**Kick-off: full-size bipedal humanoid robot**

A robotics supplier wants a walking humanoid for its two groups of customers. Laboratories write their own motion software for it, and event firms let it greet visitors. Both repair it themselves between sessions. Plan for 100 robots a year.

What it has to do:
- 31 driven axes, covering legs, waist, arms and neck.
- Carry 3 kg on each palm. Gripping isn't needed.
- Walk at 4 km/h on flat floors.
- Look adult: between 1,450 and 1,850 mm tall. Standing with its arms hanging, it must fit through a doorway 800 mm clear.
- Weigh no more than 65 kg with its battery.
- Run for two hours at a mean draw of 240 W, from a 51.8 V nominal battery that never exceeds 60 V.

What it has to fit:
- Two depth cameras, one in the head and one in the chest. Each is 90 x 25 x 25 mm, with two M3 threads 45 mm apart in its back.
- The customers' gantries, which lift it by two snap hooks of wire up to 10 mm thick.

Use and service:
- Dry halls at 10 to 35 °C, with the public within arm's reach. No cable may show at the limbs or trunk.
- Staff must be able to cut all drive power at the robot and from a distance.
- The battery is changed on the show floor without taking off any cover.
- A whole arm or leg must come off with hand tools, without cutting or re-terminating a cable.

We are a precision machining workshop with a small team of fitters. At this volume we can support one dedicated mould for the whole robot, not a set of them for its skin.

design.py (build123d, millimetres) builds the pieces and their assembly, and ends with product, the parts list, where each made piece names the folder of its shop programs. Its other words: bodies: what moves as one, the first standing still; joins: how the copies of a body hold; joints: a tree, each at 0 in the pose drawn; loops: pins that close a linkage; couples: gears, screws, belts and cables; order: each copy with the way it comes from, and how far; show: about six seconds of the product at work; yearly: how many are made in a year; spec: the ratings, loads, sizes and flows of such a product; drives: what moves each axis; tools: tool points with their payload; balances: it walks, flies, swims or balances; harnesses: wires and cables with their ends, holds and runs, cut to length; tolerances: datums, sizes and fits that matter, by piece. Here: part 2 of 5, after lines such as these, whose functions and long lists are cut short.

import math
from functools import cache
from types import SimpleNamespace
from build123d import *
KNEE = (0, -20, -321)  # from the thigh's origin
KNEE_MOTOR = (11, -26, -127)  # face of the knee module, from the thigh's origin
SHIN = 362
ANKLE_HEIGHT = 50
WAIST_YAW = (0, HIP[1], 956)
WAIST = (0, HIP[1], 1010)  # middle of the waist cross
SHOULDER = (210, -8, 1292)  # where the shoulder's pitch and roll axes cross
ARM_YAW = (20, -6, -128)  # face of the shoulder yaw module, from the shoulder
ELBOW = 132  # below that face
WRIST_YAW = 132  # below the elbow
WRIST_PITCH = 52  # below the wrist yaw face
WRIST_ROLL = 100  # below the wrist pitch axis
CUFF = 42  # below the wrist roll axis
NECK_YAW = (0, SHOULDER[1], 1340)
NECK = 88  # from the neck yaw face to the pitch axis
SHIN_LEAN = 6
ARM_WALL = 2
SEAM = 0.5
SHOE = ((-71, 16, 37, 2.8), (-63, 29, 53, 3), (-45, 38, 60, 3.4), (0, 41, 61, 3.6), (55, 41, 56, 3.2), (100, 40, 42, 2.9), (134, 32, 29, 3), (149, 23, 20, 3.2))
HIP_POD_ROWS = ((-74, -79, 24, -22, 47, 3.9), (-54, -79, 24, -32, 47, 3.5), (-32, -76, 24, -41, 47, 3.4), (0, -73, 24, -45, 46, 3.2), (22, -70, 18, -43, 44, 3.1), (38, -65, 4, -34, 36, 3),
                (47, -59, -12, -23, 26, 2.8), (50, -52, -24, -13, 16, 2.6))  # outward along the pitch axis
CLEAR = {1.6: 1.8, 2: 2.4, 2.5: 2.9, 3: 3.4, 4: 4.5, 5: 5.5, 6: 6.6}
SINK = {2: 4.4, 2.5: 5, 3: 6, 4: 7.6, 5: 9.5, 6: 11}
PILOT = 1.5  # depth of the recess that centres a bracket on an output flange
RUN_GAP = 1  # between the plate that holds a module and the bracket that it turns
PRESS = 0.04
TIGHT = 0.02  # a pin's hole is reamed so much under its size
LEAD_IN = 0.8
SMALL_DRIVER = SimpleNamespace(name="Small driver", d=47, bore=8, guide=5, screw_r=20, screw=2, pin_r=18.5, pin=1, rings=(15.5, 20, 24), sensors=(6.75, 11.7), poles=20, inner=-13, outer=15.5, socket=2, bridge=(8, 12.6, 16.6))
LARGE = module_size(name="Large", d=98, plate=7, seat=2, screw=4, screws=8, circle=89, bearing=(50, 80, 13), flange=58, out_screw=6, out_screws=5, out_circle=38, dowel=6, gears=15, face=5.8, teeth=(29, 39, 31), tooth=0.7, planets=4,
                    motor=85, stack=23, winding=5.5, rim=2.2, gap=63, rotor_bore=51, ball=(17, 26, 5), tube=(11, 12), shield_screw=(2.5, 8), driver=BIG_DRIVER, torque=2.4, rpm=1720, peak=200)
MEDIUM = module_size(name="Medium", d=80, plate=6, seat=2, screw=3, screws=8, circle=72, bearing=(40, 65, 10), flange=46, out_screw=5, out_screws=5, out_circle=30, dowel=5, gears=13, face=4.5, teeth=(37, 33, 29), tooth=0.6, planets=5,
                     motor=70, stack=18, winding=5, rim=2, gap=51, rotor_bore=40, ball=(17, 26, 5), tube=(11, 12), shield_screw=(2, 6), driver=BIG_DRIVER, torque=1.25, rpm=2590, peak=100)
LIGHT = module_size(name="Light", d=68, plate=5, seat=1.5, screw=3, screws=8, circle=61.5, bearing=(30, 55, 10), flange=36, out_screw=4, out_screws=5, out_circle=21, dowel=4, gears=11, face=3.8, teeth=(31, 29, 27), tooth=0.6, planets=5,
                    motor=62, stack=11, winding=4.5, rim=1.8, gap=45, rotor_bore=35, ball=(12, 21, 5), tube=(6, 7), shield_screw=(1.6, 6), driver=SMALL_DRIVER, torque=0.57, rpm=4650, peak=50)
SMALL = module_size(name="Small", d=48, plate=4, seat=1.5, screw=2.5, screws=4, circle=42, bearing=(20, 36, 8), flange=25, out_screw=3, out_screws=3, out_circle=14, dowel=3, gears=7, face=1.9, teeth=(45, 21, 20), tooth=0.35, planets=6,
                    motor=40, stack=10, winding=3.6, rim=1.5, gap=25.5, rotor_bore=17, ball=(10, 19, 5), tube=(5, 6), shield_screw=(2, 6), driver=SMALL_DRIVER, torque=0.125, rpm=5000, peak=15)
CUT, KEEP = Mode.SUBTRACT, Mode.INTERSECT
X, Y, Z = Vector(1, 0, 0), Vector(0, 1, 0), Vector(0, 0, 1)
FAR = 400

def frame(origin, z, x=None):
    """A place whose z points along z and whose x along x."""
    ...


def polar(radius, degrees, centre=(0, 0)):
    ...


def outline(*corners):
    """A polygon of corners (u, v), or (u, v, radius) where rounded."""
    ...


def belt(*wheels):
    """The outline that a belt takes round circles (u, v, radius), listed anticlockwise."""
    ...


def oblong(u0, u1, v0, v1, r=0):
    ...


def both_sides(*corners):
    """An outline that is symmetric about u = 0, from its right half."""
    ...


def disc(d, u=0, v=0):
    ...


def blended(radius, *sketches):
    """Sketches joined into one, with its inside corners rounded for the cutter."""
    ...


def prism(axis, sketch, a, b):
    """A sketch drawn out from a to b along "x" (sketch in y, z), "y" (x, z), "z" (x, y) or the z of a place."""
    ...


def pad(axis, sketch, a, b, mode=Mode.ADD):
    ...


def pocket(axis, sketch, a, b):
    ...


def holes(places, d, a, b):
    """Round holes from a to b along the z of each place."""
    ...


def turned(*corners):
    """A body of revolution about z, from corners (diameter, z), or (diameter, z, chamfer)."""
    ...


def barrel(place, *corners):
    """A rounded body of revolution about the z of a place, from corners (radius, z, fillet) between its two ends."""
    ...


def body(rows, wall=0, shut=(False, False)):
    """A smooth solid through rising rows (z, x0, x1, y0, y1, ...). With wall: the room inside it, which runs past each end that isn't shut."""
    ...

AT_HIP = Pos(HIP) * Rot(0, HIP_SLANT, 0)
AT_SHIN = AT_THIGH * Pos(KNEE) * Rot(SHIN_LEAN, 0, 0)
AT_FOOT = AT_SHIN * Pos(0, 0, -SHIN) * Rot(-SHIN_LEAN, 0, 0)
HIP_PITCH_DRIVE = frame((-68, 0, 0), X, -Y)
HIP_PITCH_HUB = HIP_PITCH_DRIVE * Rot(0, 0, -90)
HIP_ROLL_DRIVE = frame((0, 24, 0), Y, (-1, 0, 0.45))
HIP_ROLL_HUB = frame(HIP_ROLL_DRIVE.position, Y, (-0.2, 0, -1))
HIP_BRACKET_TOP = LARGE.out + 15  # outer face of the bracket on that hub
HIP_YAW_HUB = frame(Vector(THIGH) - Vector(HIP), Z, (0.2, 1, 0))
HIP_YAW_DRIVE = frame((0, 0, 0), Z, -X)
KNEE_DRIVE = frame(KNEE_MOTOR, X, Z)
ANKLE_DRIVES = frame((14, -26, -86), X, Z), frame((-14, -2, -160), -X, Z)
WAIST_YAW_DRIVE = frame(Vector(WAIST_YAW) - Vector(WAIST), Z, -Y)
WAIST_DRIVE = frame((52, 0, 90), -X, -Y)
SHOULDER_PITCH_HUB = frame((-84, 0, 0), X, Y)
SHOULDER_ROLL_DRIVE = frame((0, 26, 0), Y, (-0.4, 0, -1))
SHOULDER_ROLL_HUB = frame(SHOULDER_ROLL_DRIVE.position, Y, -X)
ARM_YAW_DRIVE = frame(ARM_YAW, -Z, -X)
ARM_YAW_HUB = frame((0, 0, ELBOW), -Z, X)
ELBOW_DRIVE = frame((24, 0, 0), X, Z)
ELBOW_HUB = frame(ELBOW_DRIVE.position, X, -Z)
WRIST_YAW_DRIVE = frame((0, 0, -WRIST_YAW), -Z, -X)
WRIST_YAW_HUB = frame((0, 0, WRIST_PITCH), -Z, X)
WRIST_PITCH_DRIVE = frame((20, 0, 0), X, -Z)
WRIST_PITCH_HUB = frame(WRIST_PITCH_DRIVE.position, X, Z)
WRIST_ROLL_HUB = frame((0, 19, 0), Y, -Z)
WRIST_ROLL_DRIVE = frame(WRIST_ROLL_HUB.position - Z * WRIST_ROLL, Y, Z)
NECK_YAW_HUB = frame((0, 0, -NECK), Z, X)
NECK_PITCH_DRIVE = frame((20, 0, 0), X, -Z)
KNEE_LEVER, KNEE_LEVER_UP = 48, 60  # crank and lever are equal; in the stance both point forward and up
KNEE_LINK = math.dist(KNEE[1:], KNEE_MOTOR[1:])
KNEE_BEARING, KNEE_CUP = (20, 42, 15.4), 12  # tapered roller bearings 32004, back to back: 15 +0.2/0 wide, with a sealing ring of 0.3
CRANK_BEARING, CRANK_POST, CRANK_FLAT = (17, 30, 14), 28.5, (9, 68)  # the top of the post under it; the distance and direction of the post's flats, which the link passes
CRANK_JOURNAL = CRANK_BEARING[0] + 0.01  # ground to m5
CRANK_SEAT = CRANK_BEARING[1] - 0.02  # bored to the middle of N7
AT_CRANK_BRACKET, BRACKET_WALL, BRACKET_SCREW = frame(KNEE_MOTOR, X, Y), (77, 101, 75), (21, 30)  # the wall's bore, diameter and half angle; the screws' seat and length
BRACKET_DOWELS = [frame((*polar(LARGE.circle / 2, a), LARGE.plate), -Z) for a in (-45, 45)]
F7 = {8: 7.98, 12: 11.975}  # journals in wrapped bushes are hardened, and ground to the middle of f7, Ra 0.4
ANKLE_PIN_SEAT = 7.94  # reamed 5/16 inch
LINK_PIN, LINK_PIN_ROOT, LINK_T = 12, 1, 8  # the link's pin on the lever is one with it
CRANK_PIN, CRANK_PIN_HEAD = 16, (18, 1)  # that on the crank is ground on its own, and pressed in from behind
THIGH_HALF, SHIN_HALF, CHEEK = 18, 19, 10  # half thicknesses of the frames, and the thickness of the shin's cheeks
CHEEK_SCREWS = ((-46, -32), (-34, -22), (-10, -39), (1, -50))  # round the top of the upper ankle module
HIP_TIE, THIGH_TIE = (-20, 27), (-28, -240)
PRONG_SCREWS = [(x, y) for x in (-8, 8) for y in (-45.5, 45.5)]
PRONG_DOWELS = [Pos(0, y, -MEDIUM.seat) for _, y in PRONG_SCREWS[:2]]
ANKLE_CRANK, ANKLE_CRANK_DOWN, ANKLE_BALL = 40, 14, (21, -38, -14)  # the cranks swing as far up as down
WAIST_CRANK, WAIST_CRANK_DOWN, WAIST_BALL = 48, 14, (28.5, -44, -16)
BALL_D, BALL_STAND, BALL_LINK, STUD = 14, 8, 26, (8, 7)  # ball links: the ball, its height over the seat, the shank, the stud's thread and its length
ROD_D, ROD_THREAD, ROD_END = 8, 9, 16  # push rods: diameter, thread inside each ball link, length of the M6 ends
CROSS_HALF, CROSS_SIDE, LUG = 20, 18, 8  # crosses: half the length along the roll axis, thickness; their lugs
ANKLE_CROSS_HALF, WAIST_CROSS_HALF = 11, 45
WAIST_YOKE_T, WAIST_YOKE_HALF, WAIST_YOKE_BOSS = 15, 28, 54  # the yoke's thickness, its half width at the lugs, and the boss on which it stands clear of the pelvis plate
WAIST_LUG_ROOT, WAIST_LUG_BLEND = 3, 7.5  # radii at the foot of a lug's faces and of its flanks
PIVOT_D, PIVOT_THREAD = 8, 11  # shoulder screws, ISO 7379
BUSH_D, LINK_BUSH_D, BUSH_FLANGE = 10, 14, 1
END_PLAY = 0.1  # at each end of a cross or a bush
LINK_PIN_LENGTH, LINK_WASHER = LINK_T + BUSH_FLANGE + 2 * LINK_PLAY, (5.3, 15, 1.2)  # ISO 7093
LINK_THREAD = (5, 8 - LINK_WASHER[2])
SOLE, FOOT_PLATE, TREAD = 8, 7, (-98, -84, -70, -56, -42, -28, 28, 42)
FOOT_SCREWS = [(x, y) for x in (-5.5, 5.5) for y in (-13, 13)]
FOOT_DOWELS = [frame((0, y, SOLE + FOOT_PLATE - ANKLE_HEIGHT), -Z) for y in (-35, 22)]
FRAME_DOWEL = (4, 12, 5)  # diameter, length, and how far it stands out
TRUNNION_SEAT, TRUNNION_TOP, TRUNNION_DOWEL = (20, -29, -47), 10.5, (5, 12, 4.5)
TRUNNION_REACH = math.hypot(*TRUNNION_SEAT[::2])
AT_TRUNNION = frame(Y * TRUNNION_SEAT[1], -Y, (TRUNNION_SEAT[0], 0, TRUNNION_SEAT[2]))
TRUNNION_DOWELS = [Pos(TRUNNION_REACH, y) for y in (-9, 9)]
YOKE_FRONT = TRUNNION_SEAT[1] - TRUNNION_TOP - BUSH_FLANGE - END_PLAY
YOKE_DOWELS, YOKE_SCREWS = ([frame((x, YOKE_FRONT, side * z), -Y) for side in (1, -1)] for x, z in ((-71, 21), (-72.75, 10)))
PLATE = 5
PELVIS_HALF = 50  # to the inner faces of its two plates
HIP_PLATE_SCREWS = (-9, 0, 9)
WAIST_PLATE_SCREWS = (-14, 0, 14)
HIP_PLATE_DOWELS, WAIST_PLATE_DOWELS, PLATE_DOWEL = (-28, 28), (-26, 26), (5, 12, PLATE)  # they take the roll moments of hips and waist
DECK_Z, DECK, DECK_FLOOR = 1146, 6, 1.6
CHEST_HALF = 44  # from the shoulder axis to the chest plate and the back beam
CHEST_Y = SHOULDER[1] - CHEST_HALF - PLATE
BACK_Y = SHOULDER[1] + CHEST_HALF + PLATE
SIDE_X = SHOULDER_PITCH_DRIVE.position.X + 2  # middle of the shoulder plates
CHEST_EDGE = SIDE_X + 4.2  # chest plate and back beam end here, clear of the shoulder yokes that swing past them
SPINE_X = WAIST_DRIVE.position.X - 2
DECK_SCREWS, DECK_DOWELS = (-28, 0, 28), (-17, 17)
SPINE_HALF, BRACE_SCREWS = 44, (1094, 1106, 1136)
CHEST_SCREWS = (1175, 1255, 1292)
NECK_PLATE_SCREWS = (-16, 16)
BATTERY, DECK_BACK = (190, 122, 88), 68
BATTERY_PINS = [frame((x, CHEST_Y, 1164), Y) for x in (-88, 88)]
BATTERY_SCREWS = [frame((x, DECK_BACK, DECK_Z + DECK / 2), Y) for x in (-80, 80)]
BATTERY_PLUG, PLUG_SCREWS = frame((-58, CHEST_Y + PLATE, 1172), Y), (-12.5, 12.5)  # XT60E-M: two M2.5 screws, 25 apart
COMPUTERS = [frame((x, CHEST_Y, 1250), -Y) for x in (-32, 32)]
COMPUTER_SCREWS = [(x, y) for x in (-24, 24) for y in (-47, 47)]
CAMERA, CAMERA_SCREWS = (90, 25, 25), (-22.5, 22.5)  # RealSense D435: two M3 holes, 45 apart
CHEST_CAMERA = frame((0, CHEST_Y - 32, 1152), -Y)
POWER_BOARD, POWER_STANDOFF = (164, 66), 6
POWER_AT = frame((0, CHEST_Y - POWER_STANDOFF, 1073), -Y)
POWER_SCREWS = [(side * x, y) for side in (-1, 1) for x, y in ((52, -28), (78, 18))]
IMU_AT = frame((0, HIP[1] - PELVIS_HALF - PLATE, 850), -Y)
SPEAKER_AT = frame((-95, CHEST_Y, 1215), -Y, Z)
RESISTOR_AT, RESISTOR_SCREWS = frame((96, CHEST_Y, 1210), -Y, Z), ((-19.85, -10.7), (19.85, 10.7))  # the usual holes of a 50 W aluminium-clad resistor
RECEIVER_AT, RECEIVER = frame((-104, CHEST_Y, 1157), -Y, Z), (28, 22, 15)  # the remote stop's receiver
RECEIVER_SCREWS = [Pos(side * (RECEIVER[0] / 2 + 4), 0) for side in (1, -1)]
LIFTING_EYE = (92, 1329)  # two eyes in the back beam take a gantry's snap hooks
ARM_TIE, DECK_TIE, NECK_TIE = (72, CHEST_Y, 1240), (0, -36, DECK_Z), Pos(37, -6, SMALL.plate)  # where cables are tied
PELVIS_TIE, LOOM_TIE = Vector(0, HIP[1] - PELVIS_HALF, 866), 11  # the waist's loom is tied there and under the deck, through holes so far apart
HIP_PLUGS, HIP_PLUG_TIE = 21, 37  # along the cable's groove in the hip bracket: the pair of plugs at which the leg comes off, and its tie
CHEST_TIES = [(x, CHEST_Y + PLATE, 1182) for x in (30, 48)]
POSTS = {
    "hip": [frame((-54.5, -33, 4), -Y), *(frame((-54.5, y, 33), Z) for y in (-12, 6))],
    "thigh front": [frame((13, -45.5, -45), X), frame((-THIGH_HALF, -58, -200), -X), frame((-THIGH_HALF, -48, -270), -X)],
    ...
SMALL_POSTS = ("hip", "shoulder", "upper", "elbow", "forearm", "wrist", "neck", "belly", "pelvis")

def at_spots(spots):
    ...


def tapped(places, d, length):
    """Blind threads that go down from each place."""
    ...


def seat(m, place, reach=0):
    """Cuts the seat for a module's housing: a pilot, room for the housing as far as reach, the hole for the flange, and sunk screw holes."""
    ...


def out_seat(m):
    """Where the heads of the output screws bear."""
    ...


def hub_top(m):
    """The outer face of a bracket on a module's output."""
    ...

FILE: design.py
def hub(m, place, top=None, slot=0, cable=True):
    """Cuts the face that bolts to a module's output: a pilot, the cable hole, sunk screw holes, and on +x the dowel hole and a groove for the cable."""
    top = top or hub_top(m)
    holes([place], m.flange, m.out, m.out + PILOT)
    if cable:
        holes([place], m.tube[0] + (1.5 if m is SMALL else 2.2 if m is LIGHT else 7), m.out, top)
    holes([place * Pos(*m.spots[0])], m.dowel + 0.02, m.out, top)
    holes([place * spot for spot in at_spots(m.spots[1:])], CLEAR[m.out_screw], m.out, top)
    holes([place * spot for spot in at_spots(m.spots[1:])], SINK[m.out_screw], out_seat(m), top)
    if slot:
        half = 2.4 if m.driver is SMALL_DRIVER else 4
        pocket(place, belt((0, 0, half), (slot, 0, half)), top - groove_depth(m), top)


def groove_depth(m):
    return hub_top(m) - m.out - 4


def tie_bridge(place, depth, span=8):
    """Two holes that a cable tie is led through."""
    holes([place * Pos(0, side * span / 2) for side in (1, -1)], CLEAR[3], -depth, 8)


def post_screw(cover):
    """A cover's screws: their size, their length, and the floor under their heads."""
    return (2.5, 6, 1.5) if cover.split()[0] in SMALL_POSTS else (3, 8, 2)


def cover_threads(*covers, through=0, at=Location()):
    for cover in covers:
        d, length, floor = post_screw(cover)
        places = [at.inverse() * post for post in POSTS[cover]]
        holes(places, d, -through, 0) if through else tapped(places, d, length - floor)


def flare(axis, centre, half, span, plate, z, radius):
    """Fillets where a web, drawn along axis, stands on a plate at z; a negative radius where it hangs under it."""
    end = z + 1.1 * radius
    web = Pos(centre, 0) * both_sides((half + 1.1 * abs(radius), z - radius / 10), (half + 1.1 * abs(radius), z), (half, z, abs(radius)), (half, end))
    add(prism(axis, web, *span) & prism("z", plate, z - 20, z + 20))


def corner_fillet(corner, u_side, v_side, radius):
    """What fills an inside corner whose two faces run toward u_side and v_side."""
    (u, v), du, dv = corner, u_side * (radius + 0.5), v_side * (radius + 0.5)
    return outline((u + du, v), (u, v, radius), (u, v + dv), (u - u_side, v + dv), (u - u_side, v - v_side), (u + du, v - v_side))


def on_x(x, spots, side=1):
    return [frame((x, *spot), X * side) for spot in spots]


def on_y(y, spots, side=1):
    return [frame((u, y, v), Y * side) for u, v in spots]


# ---------------------------------------------------------------- pelvis
def dowel_seats(places, size=FRAME_DOWEL):
    """Blind reamed holes."""
    d, depth = size[0] - TIGHT, size[1] - size[2] + 0.5
    add([place * turned((0, 0), (d, 0), (d, -depth), (0, -depth - 0.3 * d)) for place in places], mode=CUT)


def dowel_holes(places, depth, size=FRAME_DOWEL):
    """Where the other piece slips over the dowels."""
    holes(places, size[0] + TIGHT, 0, depth)


def make_hip_plate():
    m = LARGE
    with BuildPart() as part:
        pad("z", both_sides((PELVIS_HALF, -52, 14), (PELVIS_HALF, 52, 20)), -m.seat, m.plate)
        seat(m, Location())
        tapped([frame((side * PELVIS_HALF, v, m.plate / 2), X * side) for side in (1, -1) for v in HIP_PLATE_SCREWS], 4, 7)
        dowel_seats([frame((side * PELVIS_HALF, v, (m.plate - m.seat) / 2), X * side) for side in (1, -1) for v in HIP_PLATE_DOWELS], PLATE_DOWEL)
    return part.part


AT_HIP_PLATE = AT_HIP * frame(HIP_PITCH_DRIVE.position, X, Y)


def pelvis_spots(hips, level, waist):
    return [(side * p.X, p.Z) for side in (1, -1) for p in ((AT_HIP_PLATE * Pos(0, v, level)).position for v in hips)] + [(x, WAIST_YAW[2] + 2) for x in waist]


PELVIS_SCREWS = pelvis_spots(HIP_PLATE_SCREWS, LARGE.plate / 2, WAIST_PLATE_SCREWS)
PELVIS_DOWELS = pelvis_spots(HIP_PLATE_DOWELS, (LARGE.plate - LARGE.seat) / 2, WAIST_PLATE_DOWELS)


def make_waist_plate():
    m = MEDIUM
    with BuildPart() as part:
        pad("z", both_sides((33, -PELVIS_HALF, 3), (44, -18, 40), (44, 18, 40), (33, PELVIS_HALF, 3)), -m.seat, m.plate)
        seat(m, Rot(0, 0, -90))
        tapped([frame((x, side * PELVIS_HALF, 2), Y * side) for side in (1, -1) for x in WAIST_PLATE_SCREWS], 4, 5)
        dowel_seats([frame((x, side * PELVIS_HALF, 2), Y * side) for side in (1, -1) for x in WAIST_PLATE_DOWELS], PLATE_DOWEL)
    return part.part


def make_pelvis_plate():
    """Front and back plate alike."""
    top = WAIST_YAW[2] + MEDIUM.plate
    with BuildPart() as part:
        pad("y", both_sides((85.5, 796, 4), (118.5, 866.5, 5), (58, 890, 20), (33, 915, 20), (33, top + 1, 4)), -PLATE / 2, PLATE / 2)
        holes(on_y(0, PELVIS_SCREWS), CLEAR[4], -PLATE, PLATE)
        holes(on_y(0, PELVIS_DOWELS), PLATE_DOWEL[0] + 0.02, -PLATE, PLATE)
        holes(on_y(0, [(p.position.X, p.position.Z) for p in POSTS["pelvis back"]]), 2.5, -PLATE, PLATE)
        holes(on_y(0, [(x, IMU_AT.position.Z) for x in (-18, 18)]), 3, -PLATE, PLATE)
        pocket("y", oblong(-22, 22, 872, 898, 10), -PLATE, PLATE)
        tie_bridge(frame(Z * PELVIS_TIE.Z, Y, Z), PLATE, LOOM_TIE)
        cover_threads("pelvis front", at=Pos(0, POSTS["pelvis front"][0].position.Y, 0))
    return part.part


# ---------------------------------------------------------------- legs
@cache
def make_left_hip_link():
    m, face, y = LARGE, HIP_PITCH_DRIVE.position.X, HIP_ROLL_DRIVE.position.Y
    root = face + hub_top(m)
    with BuildPart() as part:
        pad("x", outline((-33, -33, 32.5), (y + m.plate, -33), (y + m.plate, 33), (-33, 33, 12)), face + m.out, root)
        pad("y", blended(20, belt((0, 0, 51), (root, 33, 0), (root, -33, 0)), oblong(face + m.out, 0, -33, 33)), y - m.seat, y + m.plate)
        pad("z", corner_fillet((root, y - m.seat), 1, -1, 20), -33, 33)
        hub(m, HIP_PITCH_HUB, top=hub_top(m) + 8)
        pocket(HIP_PITCH_HUB, belt((0, 0, m.dowel / 2 + 0.01), (25, 0, m.dowel / 2 + 0.01)), m.out, hub_top(m))  # takes the dowel, and over it the cable
        seat(m, HIP_ROLL_DRIVE, 30)
        holes(on_x(root, [HIP_TIE]), CLEAR[3], m.out - hub_top(m), 0)
        pocket("x", belt((*HIP_TIE, 3), (HIP_TIE[0], 40, 3)), face + m.out, face + m.out + PILOT)  # the tie lies sunk toward the hip plate
        cover_threads("hip")
    return part.part


@cache
def make_left_hip_bracket():
    y, yaw = HIP_ROLL_HUB.position.Y, HIP_YAW_HUB.position
    back, sole = y + HIP_BRACKET_TOP, yaw.Z + MEDIUM.out
    with BuildPart() as part:
        pad("y", blended(12, belt((0, 0, 33), (-17, sole + 21, 0), (33, sole + 21, 0)), oblong(-17, 33, sole, sole + 21)), y + LARGE.out, back)
        pad("x", corner_fillet((y + LARGE.out, sole + 12), -1, 1, 5.5), -17, 33)
        pad("z", outline((33, back), (-17, back), (-17, 14, 20), (-23.5, -9, 14), (yaw.X - 27, -21, 24), (yaw.X - 27, yaw.Y - 27, 27), (-7, yaw.Y - 27, 26), (33, -5, 50)), sole, sole + 12)
        pocket("z", disc(55, -50, 0), sole + 6, sole + 12)  # clears the hip link when the legs cross
        hub(LARGE, HIP_ROLL_HUB, top=HIP_BRACKET_TOP, slot=45)
        hub(MEDIUM, HIP_YAW_HUB, top=MEDIUM.out + 12)
        pocket("y", belt((-6, sole + 24, 4), (1, sole + 16.5, 4)), y, back)  # leads the cable to where the hip link passes farthest off
        pocket(HIP_ROLL_HUB, oblong(0, HIP_PLUGS + 11, -5.6, 5.6, 3.2), HIP_BRACKET_TOP - 7.5, HIP_BRACKET_TOP)
        tie_bridge(HIP_ROLL_HUB * Pos(HIP_PLUG_TIE, 0, HIP_BRACKET_TOP), 15, 14)
    return part.part


def make_thigh_ring():
    m = MEDIUM
    with BuildPart() as part:
        pad("z", disc(112), -m.seat, m.plate)
        seat(m, HIP_YAW_DRIVE)
        holes(at_spots(PRONG_SCREWS), CLEAR[5], -m.seat, m.plate)
        holes(at_spots(PRONG_SCREWS), SINK[5], m.plate - 5, m.plate)
        dowel_holes(PRONG_DOWELS, m.seat + m.plate)
    return part.part


@cache
def make_left_thigh_frame():
    h, (_, y, z), (_, d, width) = THIGH_HALF, KNEE, KNEE_BEARING
    with BuildPart() as part:
        pad("x", outline((-50, -2), (-50, -70, 30), (-82, -104, 40), (-82, -150, 40), (-66, -190, 60), (-54, -290, 60), (y - 27, z - 26, 22), (y + 26, z - 26, 25), (y + 26, z + 10, 15), (y + 10, z + 26, 12), (10, -195, 80),
                         (30, -150, 40), (34, -105, 40), (50, -74, 20), (50, -2), (41, -2), (41, -72, 7), (-41, -72, 7), (-41, -2)), -h, h)
        thick = {1: blended(8, oblong(-90, 90, -200, -82), disc(108, *KNEE_MOTOR[1:])), -1: oblong(-90, 90, -200, -82)}
        for side in (1, -1):
            pocket("x", (oblong(-70, 70, -90, 0) - thick[side]).face(), side * 13, side * h)  # the prongs pass the yaw module inside the round cover
            pocket("x", outline((-53, -186, 8), (-40, -290, 8), (-17, -290, 8), (-6, -186, 8)), side * 2.5, side * h)
            add(frame((side * h, y, z), X * side) * turned((0, 0), (d + 2 * LEAD_IN, 0), (d, -LEAD_IN), (d, -width), (0, -width)), mode=CUT)
        holes(on_x(0, [(y, z)]), d - 5, -h, h)
        seat(LARGE, KNEE_DRIVE, 40)
        dowel_holes([AT_CRANK_BRACKET * place for place in BRACKET_DOWELS], LARGE.plate, PLATE_DOWEL)
        tapped([Pos(*spot, -2) for spot in PRONG_SCREWS], 5, 11)
        dowel_seats(PRONG_DOWELS)
        tie_bridge(frame((0, *THIGH_TIE), -X, Z), 8)
        cover_threads("thigh front", "thigh back")
    return part.part


def crank(m, length, eye):
    with BuildPart() as part:
        pad("z", belt((0, 0, m.flange / 2 + 3), (length, 0, eye)), m.out, hub_top(m))
        hub(m, Location())
        holes([Pos(length, 0)], STUD[0], m.out, hub_top(m))
    return part.part


def link_pin(place, stock):
    """It stands on a fillet, and has a thread for the screw that keeps the link on. stock: what is left on a side for the grinder."""
    r, foot = F7[LINK_PIN] / 2 + stock, LINK_PIN / 2 + LINK_PIN_ROOT + 0.3
    add(barrel(place, (foot, -1), (foot, 0), (r, 0, LINK_PIN_ROOT), (r, LINK_PIN_LENGTH)))
    tapped([place * Pos(0, 0, LINK_PIN_LENGTH)], *LINK_THREAD)


def make_knee_crank(stock=0):
    width, (flat, toward), top = CRANK_BEARING[2], CRANK_FLAT, hub_top(LARGE)
    with BuildPart() as part:
        pad("z", belt((0, 0, LARGE.flange / 2 + 3), (KNEE_LEVER, 0, 12.5)), LARGE.out, top)
        hub(LARGE, Location(), cable=False)
        pad("z", disc(25), top, CRANK_POST)
        for side in (1, -1):
            pocket(Rot(0, 0, side * toward), oblong(flat, 14, -14, 14), top, CRANK_POST)
        pad("z", disc(CRANK_JOURNAL + 2 * stock), CRANK_POST, CRANK_POST + width)
        holes([Pos(KNEE_LEVER, 0)], CRANK_PIN, LARGE.out, top)
        holes([Pos(KNEE_LEVER, 0)], CRANK_PIN_HEAD[0] + 0.5, LARGE.out, LARGE.out + CRANK_PIN_HEAD[1])
    return part.part


def make_knee_crank_pin(stock=0):
    """Drawn from the crank's face."""
    (head, height), shank, foot = CRANK_PIN_HEAD, CRANK_PIN + PRESS + 2 * stock, LARGE.out - hub_top(LARGE)
    with BuildPart() as part:
        add(turned((0, foot), (head, foot), (head, foot + height), (shank, foot + height), (shank, 0, 0.4), (0, 0)))
        link_pin(Location(), stock)
    return part.part


def make_knee_crank_bracket():
    """Stands behind the crank on two dowels, under four of the module's screws, and reaches over the link."""
    m, seat, width, (bore, d, half) = LARGE, CRANK_SEAT, CRANK_BEARING[2], BRACKET_WALL
    spots, top = at_spots([spot for spot in m.mounts if spot[0] > 0]), CRANK_POST + width
    sector = (disc(d) & outline((0, 0), polar(d, -half), (d, 0), polar(d, half))).face()
    with BuildPart() as part:
        pad("z", sector, m.plate, CRANK_POST + 10)
        pocket("z", disc(bore), m.plate, CRANK_POST)
        pad("z", belt((0, 0, seat / 2 + 6), (*polar(d / 2, -half), 0), (d / 2 - 1, 0, 0), (*polar(d / 2, half), 0)), CRANK_POST, CRANK_POST + 10)
        pad("z", disc(seat + 10), CRANK_POST, top + 1.5)
        add(turned((0, CRANK_POST), (seat + 2 * LEAD_IN, CRANK_POST), (seat, CRANK_POST + LEAD_IN), (seat, top), (round(seat) - 4, top), (round(seat) - 4, top + 2), (0, top + 2)), mode=CUT)
        holes(spots, CLEAR[m.screw], m.plate, top)
        holes(spots, SINK[m.screw], BRACKET_SCREW[0], top)
        dowel_seats(BRACKET_DOWELS, PLATE_DOWEL)
    return part.part


def make_ankle_crank():
    return crank(LIGHT, ANKLE_CRANK, 8)


def make_waist_crank():
    return crank(MEDIUM, WAIST_CRANK, 9)


def make_knee_link():
    """Steel, so that it pushes without buckling: the crank's bracket and the thigh's cover leave it no room to be thicker."""
    with BuildPart() as part:
        pad("z", belt((0, 0, 11), (KNEE_LINK, 0, 11)), 0, LINK_T)
        for x in (KNEE_LEVER - 4, KNEE_LINK - KNEE_LEVER + 4):  # waists pass the crank's post, whichever way the link goes on
            for turn in (0, 180):
                pocket(Pos(x, 0) * Rot(0, 0, turn), both_sides((12, 8.5, 30), (26, 12)), 0, LINK_T)
        holes([Pos(0, 0), Pos(KNEE_LINK, 0)], LINK_BUSH_D, 0, LINK_T)
    return part.part


def knee_cheek(*more):
    """Drawn from its inner face."""
    pad("x", belt((0, 0, 19), *more, (*CHEEK_SCREWS[0], 8), (*CHEEK_SCREWS[-1], 8)), 0, CHEEK)
    pocket("x", disc(LIGHT.d + 2, *tuple(ANKLE_DRIVES[0].position)[1:]), 0, CHEEK)
    holes(on_x(0, CHEEK_SCREWS), CLEAR[6], 0, CHEEK)
    holes(on_x(0, CHEEK_SCREWS), SINK[6], CHEEK - 6, CHEEK)


LEVER_PIN = polar(KNEE_LEVER, 180 - KNEE_LEVER_UP - SHIN_LEAN)


@cache
def make_left_knee_lever(stock=0):
    with BuildPart() as part:
        knee_cheek((*LEVER_PIN, 10))
        holes(on_x(0, [(0, 0)]), KNEE_BEARING[0] + 0.02, -1, CHEEK)
        holes(on_x(0, [(0, 0)]), 27, CHEEK - 3, CHEEK)
        link_pin(frame((CHEEK, *LEVER_PIN), X), stock)
    return part.part


@cache
def make_left_knee_cheek():
    with BuildPart() as part:
        knee_cheek()
        holes(on_x(0, [(0, 0)]), KNEE_BEARING[0] + 0.02, -1, 6)
        holes(on_x(0, [(0, 0)]), CLEAR[6], 0, CHEEK)
        mirror(about=Plane.YZ, mode=Mode.REPLACE)
    return part.part


KNEE_PIN, KNEE_PIN_THREAD = 2 * SHIN_HALF + CHEEK + 2.5, (6, 12)


def make_knee_pin():
    d = KNEE_BEARING[0]
    with BuildPart() as part:
        add(turned((0, 0), (d, 0, 0.8), (d, KNEE_PIN), (26, KNEE_PIN), (26, KNEE_PIN + 3, 0.5), (0, KNEE_PIN + 3)))
        tapped([frame((0, 0, 0), -Z)], *KNEE_PIN_THREAD)
    return part.part


def make_knee_spacer():
    """Lets the pin clamp the two inner rings; it is faced to the length that leaves the rollers without play."""
    bore, end = KNEE_BEARING[0] + 0.1, THIGH_HALF - KNEE_BEARING[2]
    with BuildPart() as part:
        add(turned((bore, -end, 0.5), (26, -end), (26, end), (bore, end, 0.5)))
    return part.part


@cache
def make_left_shin_frame():
    h = SHIN_HALF
    with BuildPart() as part:
        pad("x", outline((-52, -22, 8), (-67, -76, 40), (-63, -120, 40), (-40, -178, 40), (-20, -202, 14), (-20, -240, 60), (-11, -295, 80), (-11, -SHIN - 11, 10.5), (11, -SHIN - 11, 10.5), (11, -208, 40), (37, -178, 36), (37, -142, 36),
                         (14, -76, 50), (7, -33, 5), (-14, -32, 20), (-33, -13, 8)), -h, h)
        for place in ANKLE_DRIVES:
            seat(LIGHT, place, 40)
        for side in (1, -1):
            tapped(on_x(side * h, CHEEK_SCREWS, side), 6, 12)
            pocket("x", belt((-4.5, -226, 10), (-3, -256, 8)), side * 3, side * h)
        pocket("y", oblong(-ANKLE_CROSS_HALF - BUSH_FLANGE, ANKLE_CROSS_HALF + BUSH_FLANGE, -SHIN - 30, -SHIN + 70, 8), -30, 30)
        holes(on_x(0, [(0, -SHIN)]), BUSH_D, -h, h)
        cover_threads("shin front", "shin back")
    return part.part


def make_ankle_cross():
    half, length = ANKLE_CROSS_HALF - END_PLAY, CROSS_HALF - END_PLAY
    with BuildPart() as part:
        pad("x", oblong(-length, length, -CROSS_SIDE / 2, CROSS_SIDE / 2, 1), -half, half)
        holes(on_x(0, [(0, 0)]), ANKLE_PIN_SEAT, -half, half)
        tapped([frame(Y * side * length, Y * side) for side in (1, -1)], 6, PIVOT_THREAD)
    return part.part


def make_waist_cross():
    a, b, h = WAIST_CROSS_HALF - END_PLAY, CROSS_HALF - END_PLAY, CROSS_SIDE / 2
    with BuildPart() as part:
        pad("z", both_sides((9, -b, 2), (22, -8, 10), (a, -8, 1), (a, 8, 1), (22, 8, 10), (9, b, 2)), -h, h)
        pocket("z", belt((-6, 0, 7.5), (6, 0, 7.5)), -h, h)  # the cables pass through its middle
        tapped([frame(X * side * a, X * side) for side in (1, -1)], 6, PIVOT_THREAD)
        holes([frame((0, 0, 0), Y)], 6, -b, b)
    return part.part


def cross_lugs(floor):
    """Two lugs for a cross's roll pivots."""
    inner = CROSS_HALF + BUSH_FLANGE
    for side in (1, -1):
        pad("y", both_sides((10, floor), (10, 10, 9.5)), side * inner, side * (inner + LUG))
    holes([frame((0, 0, 0), Y)], BUSH_D, -inner - LUG, inner + LUG)


FOOT_TOP = SOLE + FOOT_PLATE - ANKLE_HEIGHT


def make_ankle_block():
    nose = ANKLE_BALL[0] - BALL_STAND
    with BuildPart() as part:
        pad("z", oblong(-10, 10, ANKLE_BALL[1] - 7, CROSS_HALF + BUSH_FLANGE + LUG), FOOT_TOP, FOOT_TOP + 12)
        pad("z", oblong(-nose, nose, ANKLE_BALL[1] - 7, -CROSS_HALF - BUSH_FLANGE - LUG), FOOT_TOP, ANKLE_BALL[2] + 7)  # carries the ball studs
        cross_lugs(FOOT_TOP)
        holes(on_x(0, [ANKLE_BALL[1:]]), STUD[0], -nose, nose)
        dowel_seats(FOOT_DOWELS)
        holes(at_spots(FOOT_SCREWS), 5, FOOT_TOP, FOOT_TOP + 12)
    return part.part


def make_foot_plate():
    low = FOOT_TOP - FOOT_PLATE
    with BuildPart() as part:
        pad("z", both_sides((20, -139, 14), (33, -104, 40), (33, -20, 40), (30, 10, 40), (30, 43, 15), (18, 64, 12)), low, FOOT_TOP)
        pocket("z", both_sides((14, -128, 9), (22, -58, 9)), low + 3, FOOT_TOP)
        holes(at_spots(FOOT_SCREWS), CLEAR[5], low, FOOT_TOP)
        dowel_holes(FOOT_DOWELS, FOOT_PLATE)
        cover_threads("toe", "heel")
    return part.part


def make_sole():
    """Moulded, with a rounded edge, a tread, a lift at toe and heel, and a bumper over the toe."""
    toe, wide, high, _ = SHOE[-1]
    with BuildPart() as part:
        pad("z", both_sides((wide + 3, -toe - 3.2, 9), (40, -112, 90), (42, 30, 120), (30, 72, 24)), 0, SOLE)
        fillet(part.edges().group_by(Axis.Z)[0], 5)
        pad("x", outline((-160, 4.5), (-112, -0.5, 150), (52, -0.5, 60), (80, 4), (80, 20), (-160, 20)), -FAR, FAR, KEEP)
        for y in TREAD:
            pocket("x", Pos(y, 0) * both_sides((3, -1), (1.5, 1.5, 0.8)), -FAR, FAR)
        pad("y", both_sides((wide - 4, SOLE), (wide - 5, SOLE + high - 5, 9)), -toe - 3.2, -toe - 0.2)
        for a, b in zip(FOOT_SCREWS, FOOT_SCREWS[2:]):
            pocket("z", belt((*a, 5), (*b, 5)), 0, SOLE)
    return part.part


def crank_place(drive, down):
    """A crank on a module's output, pointing forward and down."""
    axis = (drive * Pos(Z)).position - drive.position
    return frame(drive.position, axis, (0, *polar(1, 180 + down)))


def crank_ball(m, drive, length, down):
    return (crank_place(drive, down) * Pos(length, 0, hub_top(m) + BALL_STAND)).position


ANKLE_RODS = [(crank_ball(LIGHT, drive, ANKLE_CRANK, ANKLE_CRANK_DOWN - SHIN_LEAN), (AT_SHIN.inverse() * AT_FOOT * Pos(side * ANKLE_BALL[0], *ANKLE_BALL[1:])).position) for drive, side in zip(ANKLE_DRIVES, (1, -1))]

WAIST_ROD = crank_ball(MEDIUM, WAIST_DRIVE, WAIST_CRANK, WAIST_CRANK_DOWN), Vector(WAIST_BALL)


def rod_length(ends):
    return round((ends[0] - ends[1]).length - 2 * BALL_LINK + 2 * ROD_THREAD)


def push_rod(ends):
    half = rod_length(ends) / 2
    with BuildPart() as part:
        add(turned((0, -half), (6, -half, 0.5), (6, ROD_END - half), (ROD_D, ROD_END + 1 - half), (ROD_D, half - ROD_END - 1), (6, half - ROD_END), (6, half, 0.5), (0, half)))
    return part.part


def make_long_ankle_rod():
    return push_rod(ANKLE_RODS[0])


def make_short_ankle_rod():
    return push_rod(ANKLE_RODS[1])


def make_waist_rod():
    return push_rod(WAIST_ROD)


# ---------------------------------------------------------------- waist and torso
WAIST_YOKE_LOW = WAIST_YAW_DRIVE.position.Z + MEDIUM.out
WAIST_YOKE_TOP = WAIST_YOKE_LOW + WAIST_YOKE_T
WAIST_LUG_FACES = (CROSS_HALF + BUSH_FLANGE, -1), (-CROSS_HALF - BUSH_FLANGE, 1), (-CROSS_HALF - BUSH_FLANGE - LUG, -1)  # those that rise from the yoke's top: y, and the way each one faces


def make_waist_yoke():
    """The rods lean with the torso and push the cross against one lug, so the lugs spread to the yoke's whole width."""
    m, ear, inner, (_, y, z) = MEDIUM, WAIST_BALL[0] + BALL_STAND, CROSS_HALF + BUSH_FLANGE, WAIST_BALL
    half, low, top = WAIST_YOKE_HALF, WAIST_YOKE_LOW + RUN_GAP, WAIST_YOKE_TOP
    with BuildPart() as part:
        for side in (1, -1):
            pad("x", oblong(side * inner, side * (inner + LUG), low, 10), -half, half)
        for face, side in WAIST_LUG_FACES:
            pad("x", corner_fillet((face, top), side, 1, WAIST_LUG_ROOT), -half, half)
        pad("y", both_sides((half, low), (half, top), (half - 6, top, WAIST_LUG_BLEND), (7.5, 10, 9.5)), -FAR, FAR, KEEP)
        pad("z", both_sides((ear + 8, y - 8), (ear + 8, y + 14, 10), (half, -14, 20), (half, inner + LUG)), low, top)
        pad("z", disc(WAIST_YOKE_BOSS), WAIST_YOKE_LOW, low)
        for side in (1, -1):  # ears for the ball studs
            pad("x", outline((y - 8, low), (y + 8, low), (y + 8, z + 8, 7.5), (y - 8, z + 8, 7.5)), side * ear, side * (ear + 8))
        holes([frame((0, 0, 0), Y)], BUSH_D, -FAR, FAR)
        holes(on_x(0, [(y, z)]), STUD[0], -FAR, FAR)
        hub(m, WAIST_YAW_DRIVE, top=m.out + WAIST_YOKE_T + WAIST_LUG_ROOT)
    return part.part


def make_spine_plate():
    """In its module's frame, with y upward."""
    m, drop, top = MEDIUM, WAIST_DRIVE.position.Z, DECK_Z - WAIST[2] - WAIST_DRIVE.position.Z
    with BuildPart() as part:
        pad("z", both_sides((11, -drop - 11, 10.5), (13, -drop + 26, 20), (SPINE_HALF, -36, 14), (SPINE_HALF, top, 3)), -m.seat, m.plate)
        seat(m, Location())
        holes([Pos(0, -drop)], BUSH_D, -m.seat, m.plate)
        tapped([frame((x, top, 2), Y) for x in DECK_SCREWS[::2]], 4, 8.5)
        dowel_seats([frame((x, top, 2), Y) for x in DECK_DOWELS])
        tapped([frame((side * SPINE_HALF, z - WAIST[2] - drop, 3), X * side) for side in (1, -1) for z in BRACE_SCREWS], 4, 7)
        tapped([frame((side * SPINE_HALF, POSTS["skirt"][0].position.Z - WAIST[2] - drop, 2), X * side) for side in (1, -1)], 3, 6)
    return part.part


BRACE_Y, BRACE_HOLES = WAIST[1] + SPINE_HALF, [(side * (SPINE_X - 1), z) for side in (1, -1) for z in BRACE_SCREWS]


def make_spine_brace():
    """Ties the two spine plates together against a push from the side."""
    with BuildPart() as part:
        pad("y", oblong(-SPINE_X - 6, SPINE_X + 6, BRACE_SCREWS[0] - 7, BRACE_SCREWS[-1] + 7, 6), BRACE_Y, BRACE_Y + PLATE)
        pocket("y", oblong(-34, 34, BRACE_SCREWS[0] + 8, BRACE_SCREWS[-1] - 8, 12), BRACE_Y, BRACE_Y + PLATE)
        holes(on_y(BRACE_Y, BRACE_HOLES), CLEAR[4], 0, PLATE)
    return part.part


DECK_HOLES = [(side * SPINE_X, WAIST[1] + y) for side in (1, -1) for y in DECK_SCREWS[::2]], [(side * SIDE_X, SHOULDER[1] + y) for side in (1, -1) for y in DECK_SCREWS]
SPINE_DOWELS, SHOULDER_DOWELS = [Pos(SPINE_X, WAIST[1] + y, DECK_Z) for y in DECK_DOWELS], [frame((SIDE_X, SHOULDER[1] + y, DECK_Z + DECK), -Z) for y in DECK_DOWELS]


def make_deck():
    with BuildPart() as part:
        pad("z", both_sides((SIDE_X + 4, -46, 4), (SIDE_X + 4, 38, 10), (102, DECK_BACK, 10)), 0, DECK)
        holes(at_spots(DECK_HOLES[0] + DECK_HOLES[1]), CLEAR[4], 0, DECK)
        dowel_holes([Pos(side * place.position.X, place.position.Y) for side in (1, -1) for place in SPINE_DOWELS + SHOULDER_DOWELS], DECK)
        tapped([Pos(0, 0, -DECK_Z) * place for place in BATTERY_SCREWS], 3, 7)
        holes(at_spots(DECK_HOLES[0]), SINK[4], DECK_FLOOR, DECK)
        for x0, x1 in ((-112, -66), (-36, 36), (66, 112)):
            pocket("z", oblong(x0, x1, -26, 36, 12), 0, DECK)
        tie_bridge(frame(Y * DECK_TIE[1], -Z, Y), DECK, LOOM_TIE)
        pocket("z", belt((-LOOM_TIE / 2, DECK_TIE[1], 4), (LOOM_TIE / 2, DECK_TIE[1], 4)), DECK - 2.5, DECK)  # the tie passes under the battery
    return part.part


def make_shoulder_plate():
    """In its module's frame, with y upward."""
    m, foot = MEDIUM, DECK_Z + DECK - SHOULDER[2]
    with BuildPart() as part:
        pad("z", both_sides((CHEST_HALF, foot), (CHEST_HALF, 43, 36)), -m.seat, m.plate)
        seat(m, Location())
        pocket("z", oblong(-20, 20, foot + 22, -52, 12), -m.seat, m.plate)
        tapped([frame((x, foot, 2), -Y) for x in DECK_SCREWS], 4, 8)
        dowel_seats([frame((x, foot, 2), -Y) for x in DECK_DOWELS])
        tapped([frame((side * CHEST_HALF, z - SHOULDER[2], 3), X * side) for side in (1, -1) for z in CHEST_SCREWS], 4, 7)
        holes([Pos(x, post.position.Z - SHOULDER[2]) for x in (-28, 28) for post in (POSTS["loin"][0], POSTS["back"][0])], 3, -m.seat, m.plate)
    return part.part


CHEST_HOLES = [(side * (SIDE_X + 1), z) for side in (1, -1) for z in CHEST_SCREWS]
NECK_HOLES = [(x, NECK_YAW[2] + 0.5) for x in NECK_PLATE_SCREWS]


def make_chest_plate():
    edge, top = CHEST_EDGE, NECK_YAW[2] + SMALL.plate
    with BuildPart() as part:
        pad("y", both_sides((92, 1038, 4), (92, 1102, 20), (123, 1124, 8), (edge, 1164, 20), (edge, 1302, 6), (26, top, 6)), CHEST_Y, CHEST_Y + PLATE)
        holes(on_y(CHEST_Y, CHEST_HOLES), CLEAR[4], 0, PLATE)
        holes(on_y(CHEST_Y, NECK_HOLES + [(x, CHEST_CAMERA.position.Z) for x in CAMERA_SCREWS]), CLEAR[3], 0, PLATE)
        holes([place * Pos(*spot) for place in COMPUTERS for spot in COMPUTER_SCREWS] + [POWER_AT * Pos(*spot, -POWER_STANDOFF) for spot in POWER_SCREWS] + [SPEAKER_AT * Pos(x, 0) for x in (-30, 30)], 3, -PLATE, 0)
        for window in (oblong(-58, 58, 1056, 1144, 12), oblong(66, 96, 1268, 1304, 9), oblong(-96, -66, 1268, 1304, 9), oblong(-22, 22, 1308, 1330, 8)):
            pocket("y", window, CHEST_Y, CHEST_Y + PLATE)
        pocket(BATTERY_PLUG, oblong(-9, 9, -5.5, 5.5, 2), -PLATE, 0)
        holes([BATTERY_PLUG * Pos(x, 0) for x in PLUG_SCREWS], 2.5, -PLATE, 0)
        holes(BATTERY_PINS, 6.3, 0, PLATE)
        holes([RESISTOR_AT * spot for spot in at_spots(RESISTOR_SCREWS)] + [RECEIVER_AT * spot for spot in RECEIVER_SCREWS], 3, -PLATE, 0)
        for side in (1, -1):
            tie_bridge(frame((side * ARM_TIE[0], *ARM_TIE[1:]), -Y, Z), PLATE)
        for spot in CHEST_TIES:
            tie_bridge(frame(spot, Y, Z), PLATE)
        cover_threads("belly")
        cover_threads("breast", through=PLATE)
    return part.part


def make_back_beam():
    edge, top, (x, z) = CHEST_EDGE, NECK_YAW[2] + SMALL.plate, LIFTING_EYE
    with BuildPart() as part:
        pad("y", both_sides((edge, 1246, 4), (edge, 1302, 6), (x + 9, z + 14, 12), (x - 10, z + 14, 12), (x - 24, z - 4, 10), (26, top, 6)), BACK_Y - PLATE, BACK_Y)
        holes(on_y(BACK_Y, [(-x, z), (x, z)]), 15, -PLATE, 0)
        holes(on_y(BACK_Y, [h for h in CHEST_HOLES if h[1] > 1246]), CLEAR[4], -PLATE, 0)
        holes(on_y(BACK_Y, NECK_HOLES), CLEAR[3], -PLATE, 0)
        for window in (oblong(-30, 30, 1262, 1322, 12), oblong(46, 110, 1262, 1296, 12), oblong(-110, -46, 1262, 1296, 12)):
            pocket("y", window, BACK_Y - PLATE, BACK_Y)
    return part.part


def make_neck_plate():
    m = SMALL
    with BuildPart() as part:
        pad("z", oblong(-CHEST_HALF, CHEST_HALF, -29, 29, 5), -3, m.plate)
        seat(m, Location(), 3)
        tapped([frame((side * CHEST_HALF, y, 0.5), X * side) for side in (1, -1) for y in NECK_PLATE_SCREWS], 3, 7)
        tie_bridge(NECK_TIE, 8, 7)
    return part.part


def make_neck_post():
    m, x, foot = SMALL, NECK_PITCH_DRIVE.position.X, belt((0, 0, 15), (17, -9, 0), (17, 9, 0))
    with BuildPart() as part:
        pad("z", foot, m.out - NECK, hub_top(m) - NECK)
        flare("x", 0, 9, (9, 17), foot, hub_top(m) - NECK, 6.5)
        pad("x", blended(6.5, disc(52), oblong(-9, 9, hub_top(m) - NECK, 0)), 9, x + m.plate)
        pocket("x", oblong(-30, 30, -26, 30), 0, x - m.seat)
        pocket("x", oblong(-30, 30, -NECK, -33), 17, 30)
        hub(m, NECK_YAW_HUB)
        seat(m, NECK_PITCH_DRIVE)
        cover_threads("neck front", "neck back", through=8)
    return part.part


CROWN_SCREWS = ((-45, 108), (-15, 108))


def make_head_plate():
    m, x = SMALL, NECK_PITCH_DRIVE.position.X
    with BuildPart() as part:
        pad("x", belt((0, 0, 16), (*CROWN_SCREWS[1], 7), (*CROWN_SCREWS[0], 7)), x + m.out, x + hub_top(m))
        pocket("x", belt((-10, 36, 8), (-25, 88, 11)), x, x + hub_top(m))
        hub(m, NECK_PITCH_DRIVE)
        holes(on_x(x, CROWN_SCREWS), CLEAR[3], 0, hub_top(m))
    return part.part


# ---------------------------------------------------------------- arms
def make_shoulder_yoke():
    x, y = SHOULDER_PITCH_HUB.position.X, SHOULDER_ROLL_HUB.position.Y
    root, face = x + MEDIUM.out, x + hub_top(MEDIUM)
    with BuildPart() as part:
        pad("y", belt((0, 0, 22), (-54, 27, 0), (root, 27, 0), (root, -27, 0), (-54, -27, 0)), 37, 44)
        pad("y", disc(LIGHT.flange + 6), y + LIGHT.out, 37)
        pad("y", outline((root, -27), (-54, -27), (-54, -21), (face, -21, 10.5), (face, 21, 10.5), (-54, 21), (-54, 27), (root, 27)), YOKE_FRONT, 44)
        hub(MEDIUM, SHOULDER_PITCH_HUB, top=hub_top(MEDIUM) + 8)
        hub(LIGHT, SHOULDER_ROLL_HUB, top=44 - y, slot=52)
        pocket("y", oblong(face + 3, -48, -5, 5, 4), 37, 44)
        tie_bridge(frame((-40, 44, 0), Y), 7, 10)
        cover_threads("shoulder back", through=7)
        cover_threads("shoulder front", through=6)
        dowel_seats(YOKE_DOWELS)
        tapped(YOKE_SCREWS, 4, 7)
    return part.part


def make_shoulder_cheek():
    root = SHOULDER_PITCH_HUB.position.X + MEDIUM.out
    with BuildPart() as part:
        pad("y", belt((0, 0, 10), (root + 6, 21, 6), (root + 6, -21, 6)), YOKE_FRONT - PLATE, YOKE_FRONT)
        pocket("y", belt((-22, 0, 6), (-52, 0, 12)), YOKE_FRONT - PLATE, YOKE_FRONT)
        holes(on_y(YOKE_FRONT, [(0, 0)], -1), BUSH_D, 0, PLATE)
        holes(YOKE_SCREWS, CLEAR[4], 0, PLATE)
        dowel_holes(YOKE_DOWELS, PLATE)
    return part.part


def make_shoulder_trunnion(stock=0):
    rim, foot, r = SMALL_DRIVER.d / 2 + 1.2, TRUNNION_DOWEL[2], F7[PIVOT_D] / 2 + stock
    with BuildPart() as part:
        pad("z", outline((rim, -10), (36, -10, 20), (TRUNNION_REACH - 5, -14.5, 6), (TRUNNION_REACH + 7, -14.5, 6), (TRUNNION_REACH + 7, 14.5, 6), (TRUNNION_REACH - 5, 14.5, 6), (36, 10, 20), (rim, 10)), 0, foot)
        pad("z", outline((-10, -10, 9.5), (rim + 5, -10), (rim + 5, 10), (-10, 10, 9.5)), foot, TRUNNION_TOP)
        pocket("z", oblong(-20, rim, -20, 20), 0, TRUNNION_TOP - 3)
        add(barrel(Pos(0, 0, TRUNNION_TOP), (6, -1), (6, 0), (r, 0, LINK_PIN_ROOT), (r, BUSH_FLANGE + PLATE)))
        dowel_holes(TRUNNION_DOWELS, foot, TRUNNION_DOWEL)
        holes([Pos(TRUNNION_REACH, 0)], CLEAR[5], 0, foot)
        holes([Pos(TRUNNION_REACH, 0)], 10.2, 3, foot)
    return part.part


def channel(axis, centre, span, steps, way_out):
    """A beam along z that wraps round a module in steps: (half width, inner face, outer face), the widest first."""
    for half, _, outer in steps:
        pad(axis, oblong(centre - half, centre + half, *span), steps[0][1], outer)
    for half, inner, _ in steps[1:]:
        pocket(axis, oblong(centre - half, centre + half, span[0], way_out, 9.5), steps[0][1], inner)


def channel_foot(centre, r, steps):
    """The plate round a module's face on which such a beam stands, drawn with the beam toward +v."""
    (u, v), (wide, _, low), (middle, _, mid), (narrow, _, high) = centre, *steps
    return Pos(u, 0) * (belt((0, v, r), (wide, steps[0][1], 0), (-wide, steps[0][1], 0)) + both_sides((wide, v), (wide, low), (middle, low), (middle, mid), (narrow, mid), (narrow, high))).face()


UPPER_ARM_STEPS, FOREARM_STEPS = ((28, 19.5, 28), (23.5, 25.5, 31), (15, 28.5, 36)), ((21, 17.8, 25), (17, 21.5, 28.5), (12, 24.5, 31))
LIGHT_PLATE = LIGHT.d / 2 + 2.5  # radius of the plates that hold the shoulder's and the elbow's module
BACK_BORE = 12  # so far the seats of the yaw modules reach up into these beams


@cache
def make_left_upper_arm_frame():
    m, y, (u, v, z) = LIGHT, SHOULDER_ROLL_DRIVE.position.Y, ARM_YAW
    with BuildPart() as part:
        channel("y", u, (z + m.seat, -38), UPPER_ARM_STEPS, -56)
        pad("y", oblong(u - 20, u + 20, z - m.plate, -47), y + m.plate, y + m.plate + 3)
        for top, face in ((-47, y + m.plate), (-55, y + m.plate + 3)):  # its back thins with the cover
            pocket("y", oblong(u - 30, u + 30, top, 0), face, FAR)
        for half, _, outer in UPPER_ARM_STEPS[:2]:
            pad("y", blended(10, belt((0, 0, LIGHT_PLATE), (u - half, -38, 0), (u + half, -38, 0)), oblong(u - half, u + half, -56, -38)), y - m.seat, outer)
        pad("y", oblong(u - 16, u + 16, -56, -38), TRUNNION_SEAT[1], y)
        pad("z", channel_foot((u, v), LIGHT_PLATE - 1, UPPER_ARM_STEPS), z - m.plate, z + m.seat)
        seat(m, SHOULDER_ROLL_DRIVE)
        seat(m, ARM_YAW_DRIVE)
        holes([ARM_YAW_DRIVE], m.d, -BACK_BORE, 0)
        dowel_seats([AT_TRUNNION * place for place in TRUNNION_DOWELS], TRUNNION_DOWEL)
        tapped([frame(TRUNNION_SEAT, -Y)], 5, 9)
        cover_threads("upper arm front", "upper arm back")
    return part.part


def make_elbow_frame():
    """The beam ends in a cup round the module, and runs out to the face of the cup's floor on a radius."""
    m, x, head = LIGHT, ELBOW_DRIVE.position.X, belt((0, 0, 22), (25, -12, 0), (25, 12, 0))
    inner, outer, face = 13.5, 25, x + m.plate
    with BuildPart() as part:
        pad("x", blended(8, disc(2 * LIGHT_PLATE), both_sides((17, 0), (17, 44, 50), (12, 69, 60), (12, ELBOW - m.out))), inner, face)
        pocket("y", outline((face + 5, LIGHT_PLATE - 6), (outer, LIGHT_PLATE + 12, 20), (outer, ELBOW), (face + 5, ELBOW)), -FAR, FAR)
        pad("z", head, ELBOW - hub_top(m), ELBOW - m.out)
        flare("x", 0, 12, (inner, outer), head, ELBOW - hub_top(m), -7.5)
        hub(m, ARM_YAW_HUB)
        seat(m, ELBOW_DRIVE)
        holes([ELBOW_DRIVE], m.d, inner - x, -m.seat)
        cover_threads("elbow front", "elbow back")
        tie_bridge(frame((inner, 0, 80), -X, Z), 12)
    return part.part


def make_forearm_frame():
    m, x, top = SMALL, ELBOW_HUB.position.X, hub_top(LIGHT) + 2
    inner, outer, (_, (half, _, ledge), (web, _, back)) = x + LIGHT.out, x + top, FOREARM_STEPS
    with BuildPart() as part:
        channel("x", 0, (m.seat - WRIST_YAW, -60), FOREARM_STEPS, 0)
        pad("x", blended(20, disc(LIGHT.flange + 8), oblong(-half, half, -76, 0)), inner, outer)
        pad("x", blended(2.5, oblong(-half, half, -76, -60), oblong(-web, web, -90, -70)), ledge, back)
        for z, face in ((-47, 37), (-64, 34.5)):  # it thins with the cover
            pocket("x", oblong(-30, 30, -80, z), face, outer)
        pad("z", Rot(0, 0, -90) * channel_foot((0, 0), 26, FOREARM_STEPS), -WRIST_YAW - m.plate, -WRIST_YAW + m.seat)
        hub(LIGHT, ELBOW_HUB, top=top, slot=42)
        seat(m, WRIST_YAW_DRIVE)
        holes([WRIST_YAW_DRIVE], m.d, -BACK_BORE, 0)
        pocket("x", belt((0, -42, 3.5), (0, -52, 3.5)), inner, outer)
        tie_bridge(frame((outer, 0, -27), X, Z), top - LIGHT.out, 10)
        cover_threads("forearm front", "forearm back", through=6.5)
    return part.part


def make_wrist_yoke():
    m, x = SMALL, WRIST_PITCH_HUB.position.X
    inner, outer, top = x + m.out, x + hub_top(m), WRIST_PITCH - m.out
    with BuildPart() as part:
        pad("z", belt((0, 0, 15.5), (inner, -13, 0), (outer, -13, 0), (outer, 13, 0), (inner, 13, 0)), WRIST_PITCH - hub_top(m), top)
        pad("x", blended(30, belt((0, 0, 15.5), (13, 24, 0), (-13, 24, 0)), oblong(-13, 13, 0, top)), inner, outer)
        hub(m, WRIST_YAW_HUB)
        hub(m, WRIST_PITCH_HUB, slot=31)
        pocket("x", belt((0, 31, 3.5), (0, 35, 3.5)), inner, outer)
        tie_bridge(frame((outer, 0, 16), X, Z), 6, 10)
        cover_threads("wrist fork front", "wrist fork back", through=6)
    return part.part


@cache
def make_left_wrist_frame():
    m, x, y = SMALL, WRIST_PITCH_DRIVE.position.X, WRIST_ROLL_DRIVE.position.Y
    with BuildPart() as part:
        pad("x", blended(8, belt((0, 0, 26), (-10, -40, 0), (10, -40, 0)), oblong(-10, 10, -55, -30)), x - m.seat, x + m.plate)
        pad("y", blended(8, belt((0, -WRIST_ROLL, 26), (10, -64, 0), (-10, -64, 0)), oblong(-10, 10, -70, -45)), y - m.seat, y + m.plate)
        pad("z", outline((x + m.plate, -10), (x + m.plate, 10), (10, 10), (10, y + m.plate), (-10, y + m.plate), (-10, -10)), -55, -45)
        seat(m, WRIST_PITCH_DRIVE)
        seat(m, WRIST_ROLL_DRIVE)
        cover_threads("wrist front", "wrist back")
    return part.part


HAND_SCREWS = [polar(15, 45 + 90 * k) for k in range(4)]


def make_hand_bracket():
    m, y = SMALL, WRIST_ROLL_HUB.position.Y
    inner, outer = y + m.out, y + hub_top(m)
    with BuildPart() as part:
        pad("y", both_sides((16, -CUFF), (16, 16, 15.5)), inner, outer)
        pad("z", both_sides((16, -18, 8), (16, outer)), -CUFF, 5 - CUFF)
        hub(m, WRIST_ROLL_HUB)
        holes(at_spots(HAND_SCREWS), CLEAR[3], -CUFF, 5 - CUFF)
        holes([Location()], 14, -CUFF, 5 - CUFF)
    return part.part


# ---------------------------------------------------------------- covers
PILOT_HOLE = 2.3  # for 2.9 screws that form their own thread


def hollow(outer, rooms, *covers):
    """A shell: the outer bodies less their rooms, with a post and a screw well at each of the covers' fixings."""
    fixings = [(post, *post_screw(cover)) for cover in covers for post in POSTS[cover]]
    room = rooms[0].fuse(*rooms[1:]) if rooms[1:] else rooms[0]
    add(outer)
    add(room.cut(*(prism(post, disc(SINK[d] + 3), 0, 90) for post, d, _, _ in fixings)) if fixings else room, mode=CUT)
    if fixings:
        add([post * turned((0, -1), (CLEAR[d], -1), (CLEAR[d], floor), (SINK[d] + 0.4, floor), (SINK[d] + 0.4, 95), (0, 95)) for post, d, _, floor in fixings], mode=CUT)


def half(shell, side, *line):
    """What lies before (side -1) or behind (side 1) a seam that runs down through points (y, z)."""
    line = [(y + side * SEAM / 2, z) for y, z in line or ((0, 0),)]
    points = [(line[0][0], line[0][1] + 2 * FAR), *(line if line[1:] else []), (line[-1][0], line[-1][1] - 2 * FAR)]
    with BuildPart() as part:
        add(shell)
        pad("x", outline(*points, (side * FAR, points[-1][1]), (side * FAR, points[0][1])), -FAR, FAR, KEEP)
    return part.part


def stepped_half(shell, side, y, notch, depth):
    """A half whose seam steps back round the bracket behind it, so that both halves come off with the limb in place."""
    front = prism("y", disc(2 * FAR), -FAR, y + side * SEAM / 2) + prism("y", notch(SEAM * (side > 0)), y - 1, FAR if side > 0 else depth)
    with BuildPart() as part:
        add(shell)
        add(front, mode=CUT if side > 0 else KEEP)
    return part.part


def drum(axis, centre, r, a, b, edge, wall=0):
    """A barrel round a joint from a to b, with rounded edges; with wall, the room in it."""
    first, last = edge if isinstance(edge, tuple) else (edge, edge)
    return barrel(frame(centre, axis, Z), (r - wall, a + wall, max(first - wall, 0.5)), (r - wall, b - wall, max(last - wall, 0.5)))


@cache
def make_left_hip_cover():
    """A pod along the pitch axis: it closes the roll module's driver, wraps over the hip link, and reaches past the hip plate toward the pelvis."""
    along, rim, root = frame((0, 0, 0), X, Y), HIP_ROLL_DRIVE.position.Y + LARGE.back - SEAM, HIP_PITCH_DRIVE.position.X + LARGE.out + 1
    with BuildPart() as part:
        hollow([along * body(HIP_POD_ROWS)], [along * body(HIP_POD_ROWS, ARM_WALL, (True, True))], "hip")
        hood = prism("z", outline((root, rim - 1), (root, 13, 3), (-42, 13, 10), (-30, rim - 1)), 33, 60)
        add(prism("y", disc(FAR), rim, FAR) - hood, mode=CUT)
        pocket("x", disc(147), -FAR, root)  # it swings round the hip plate
        holes([HIP_ROLL_DRIVE * spot for spot in at_spots(LARGE.shield_spots)], 10, LARGE.back - 3.2, LARGE.back)
    return part.part


CAP_SCREWS = [polar(48, 45 + 90 * k) for k in range(4)]
THIGH_SEAM = ((-3, -30), (KNEE_MOTOR[1] - 2, -75))
KNEE_ROUND = 34  # the thigh's cheeks over the knee
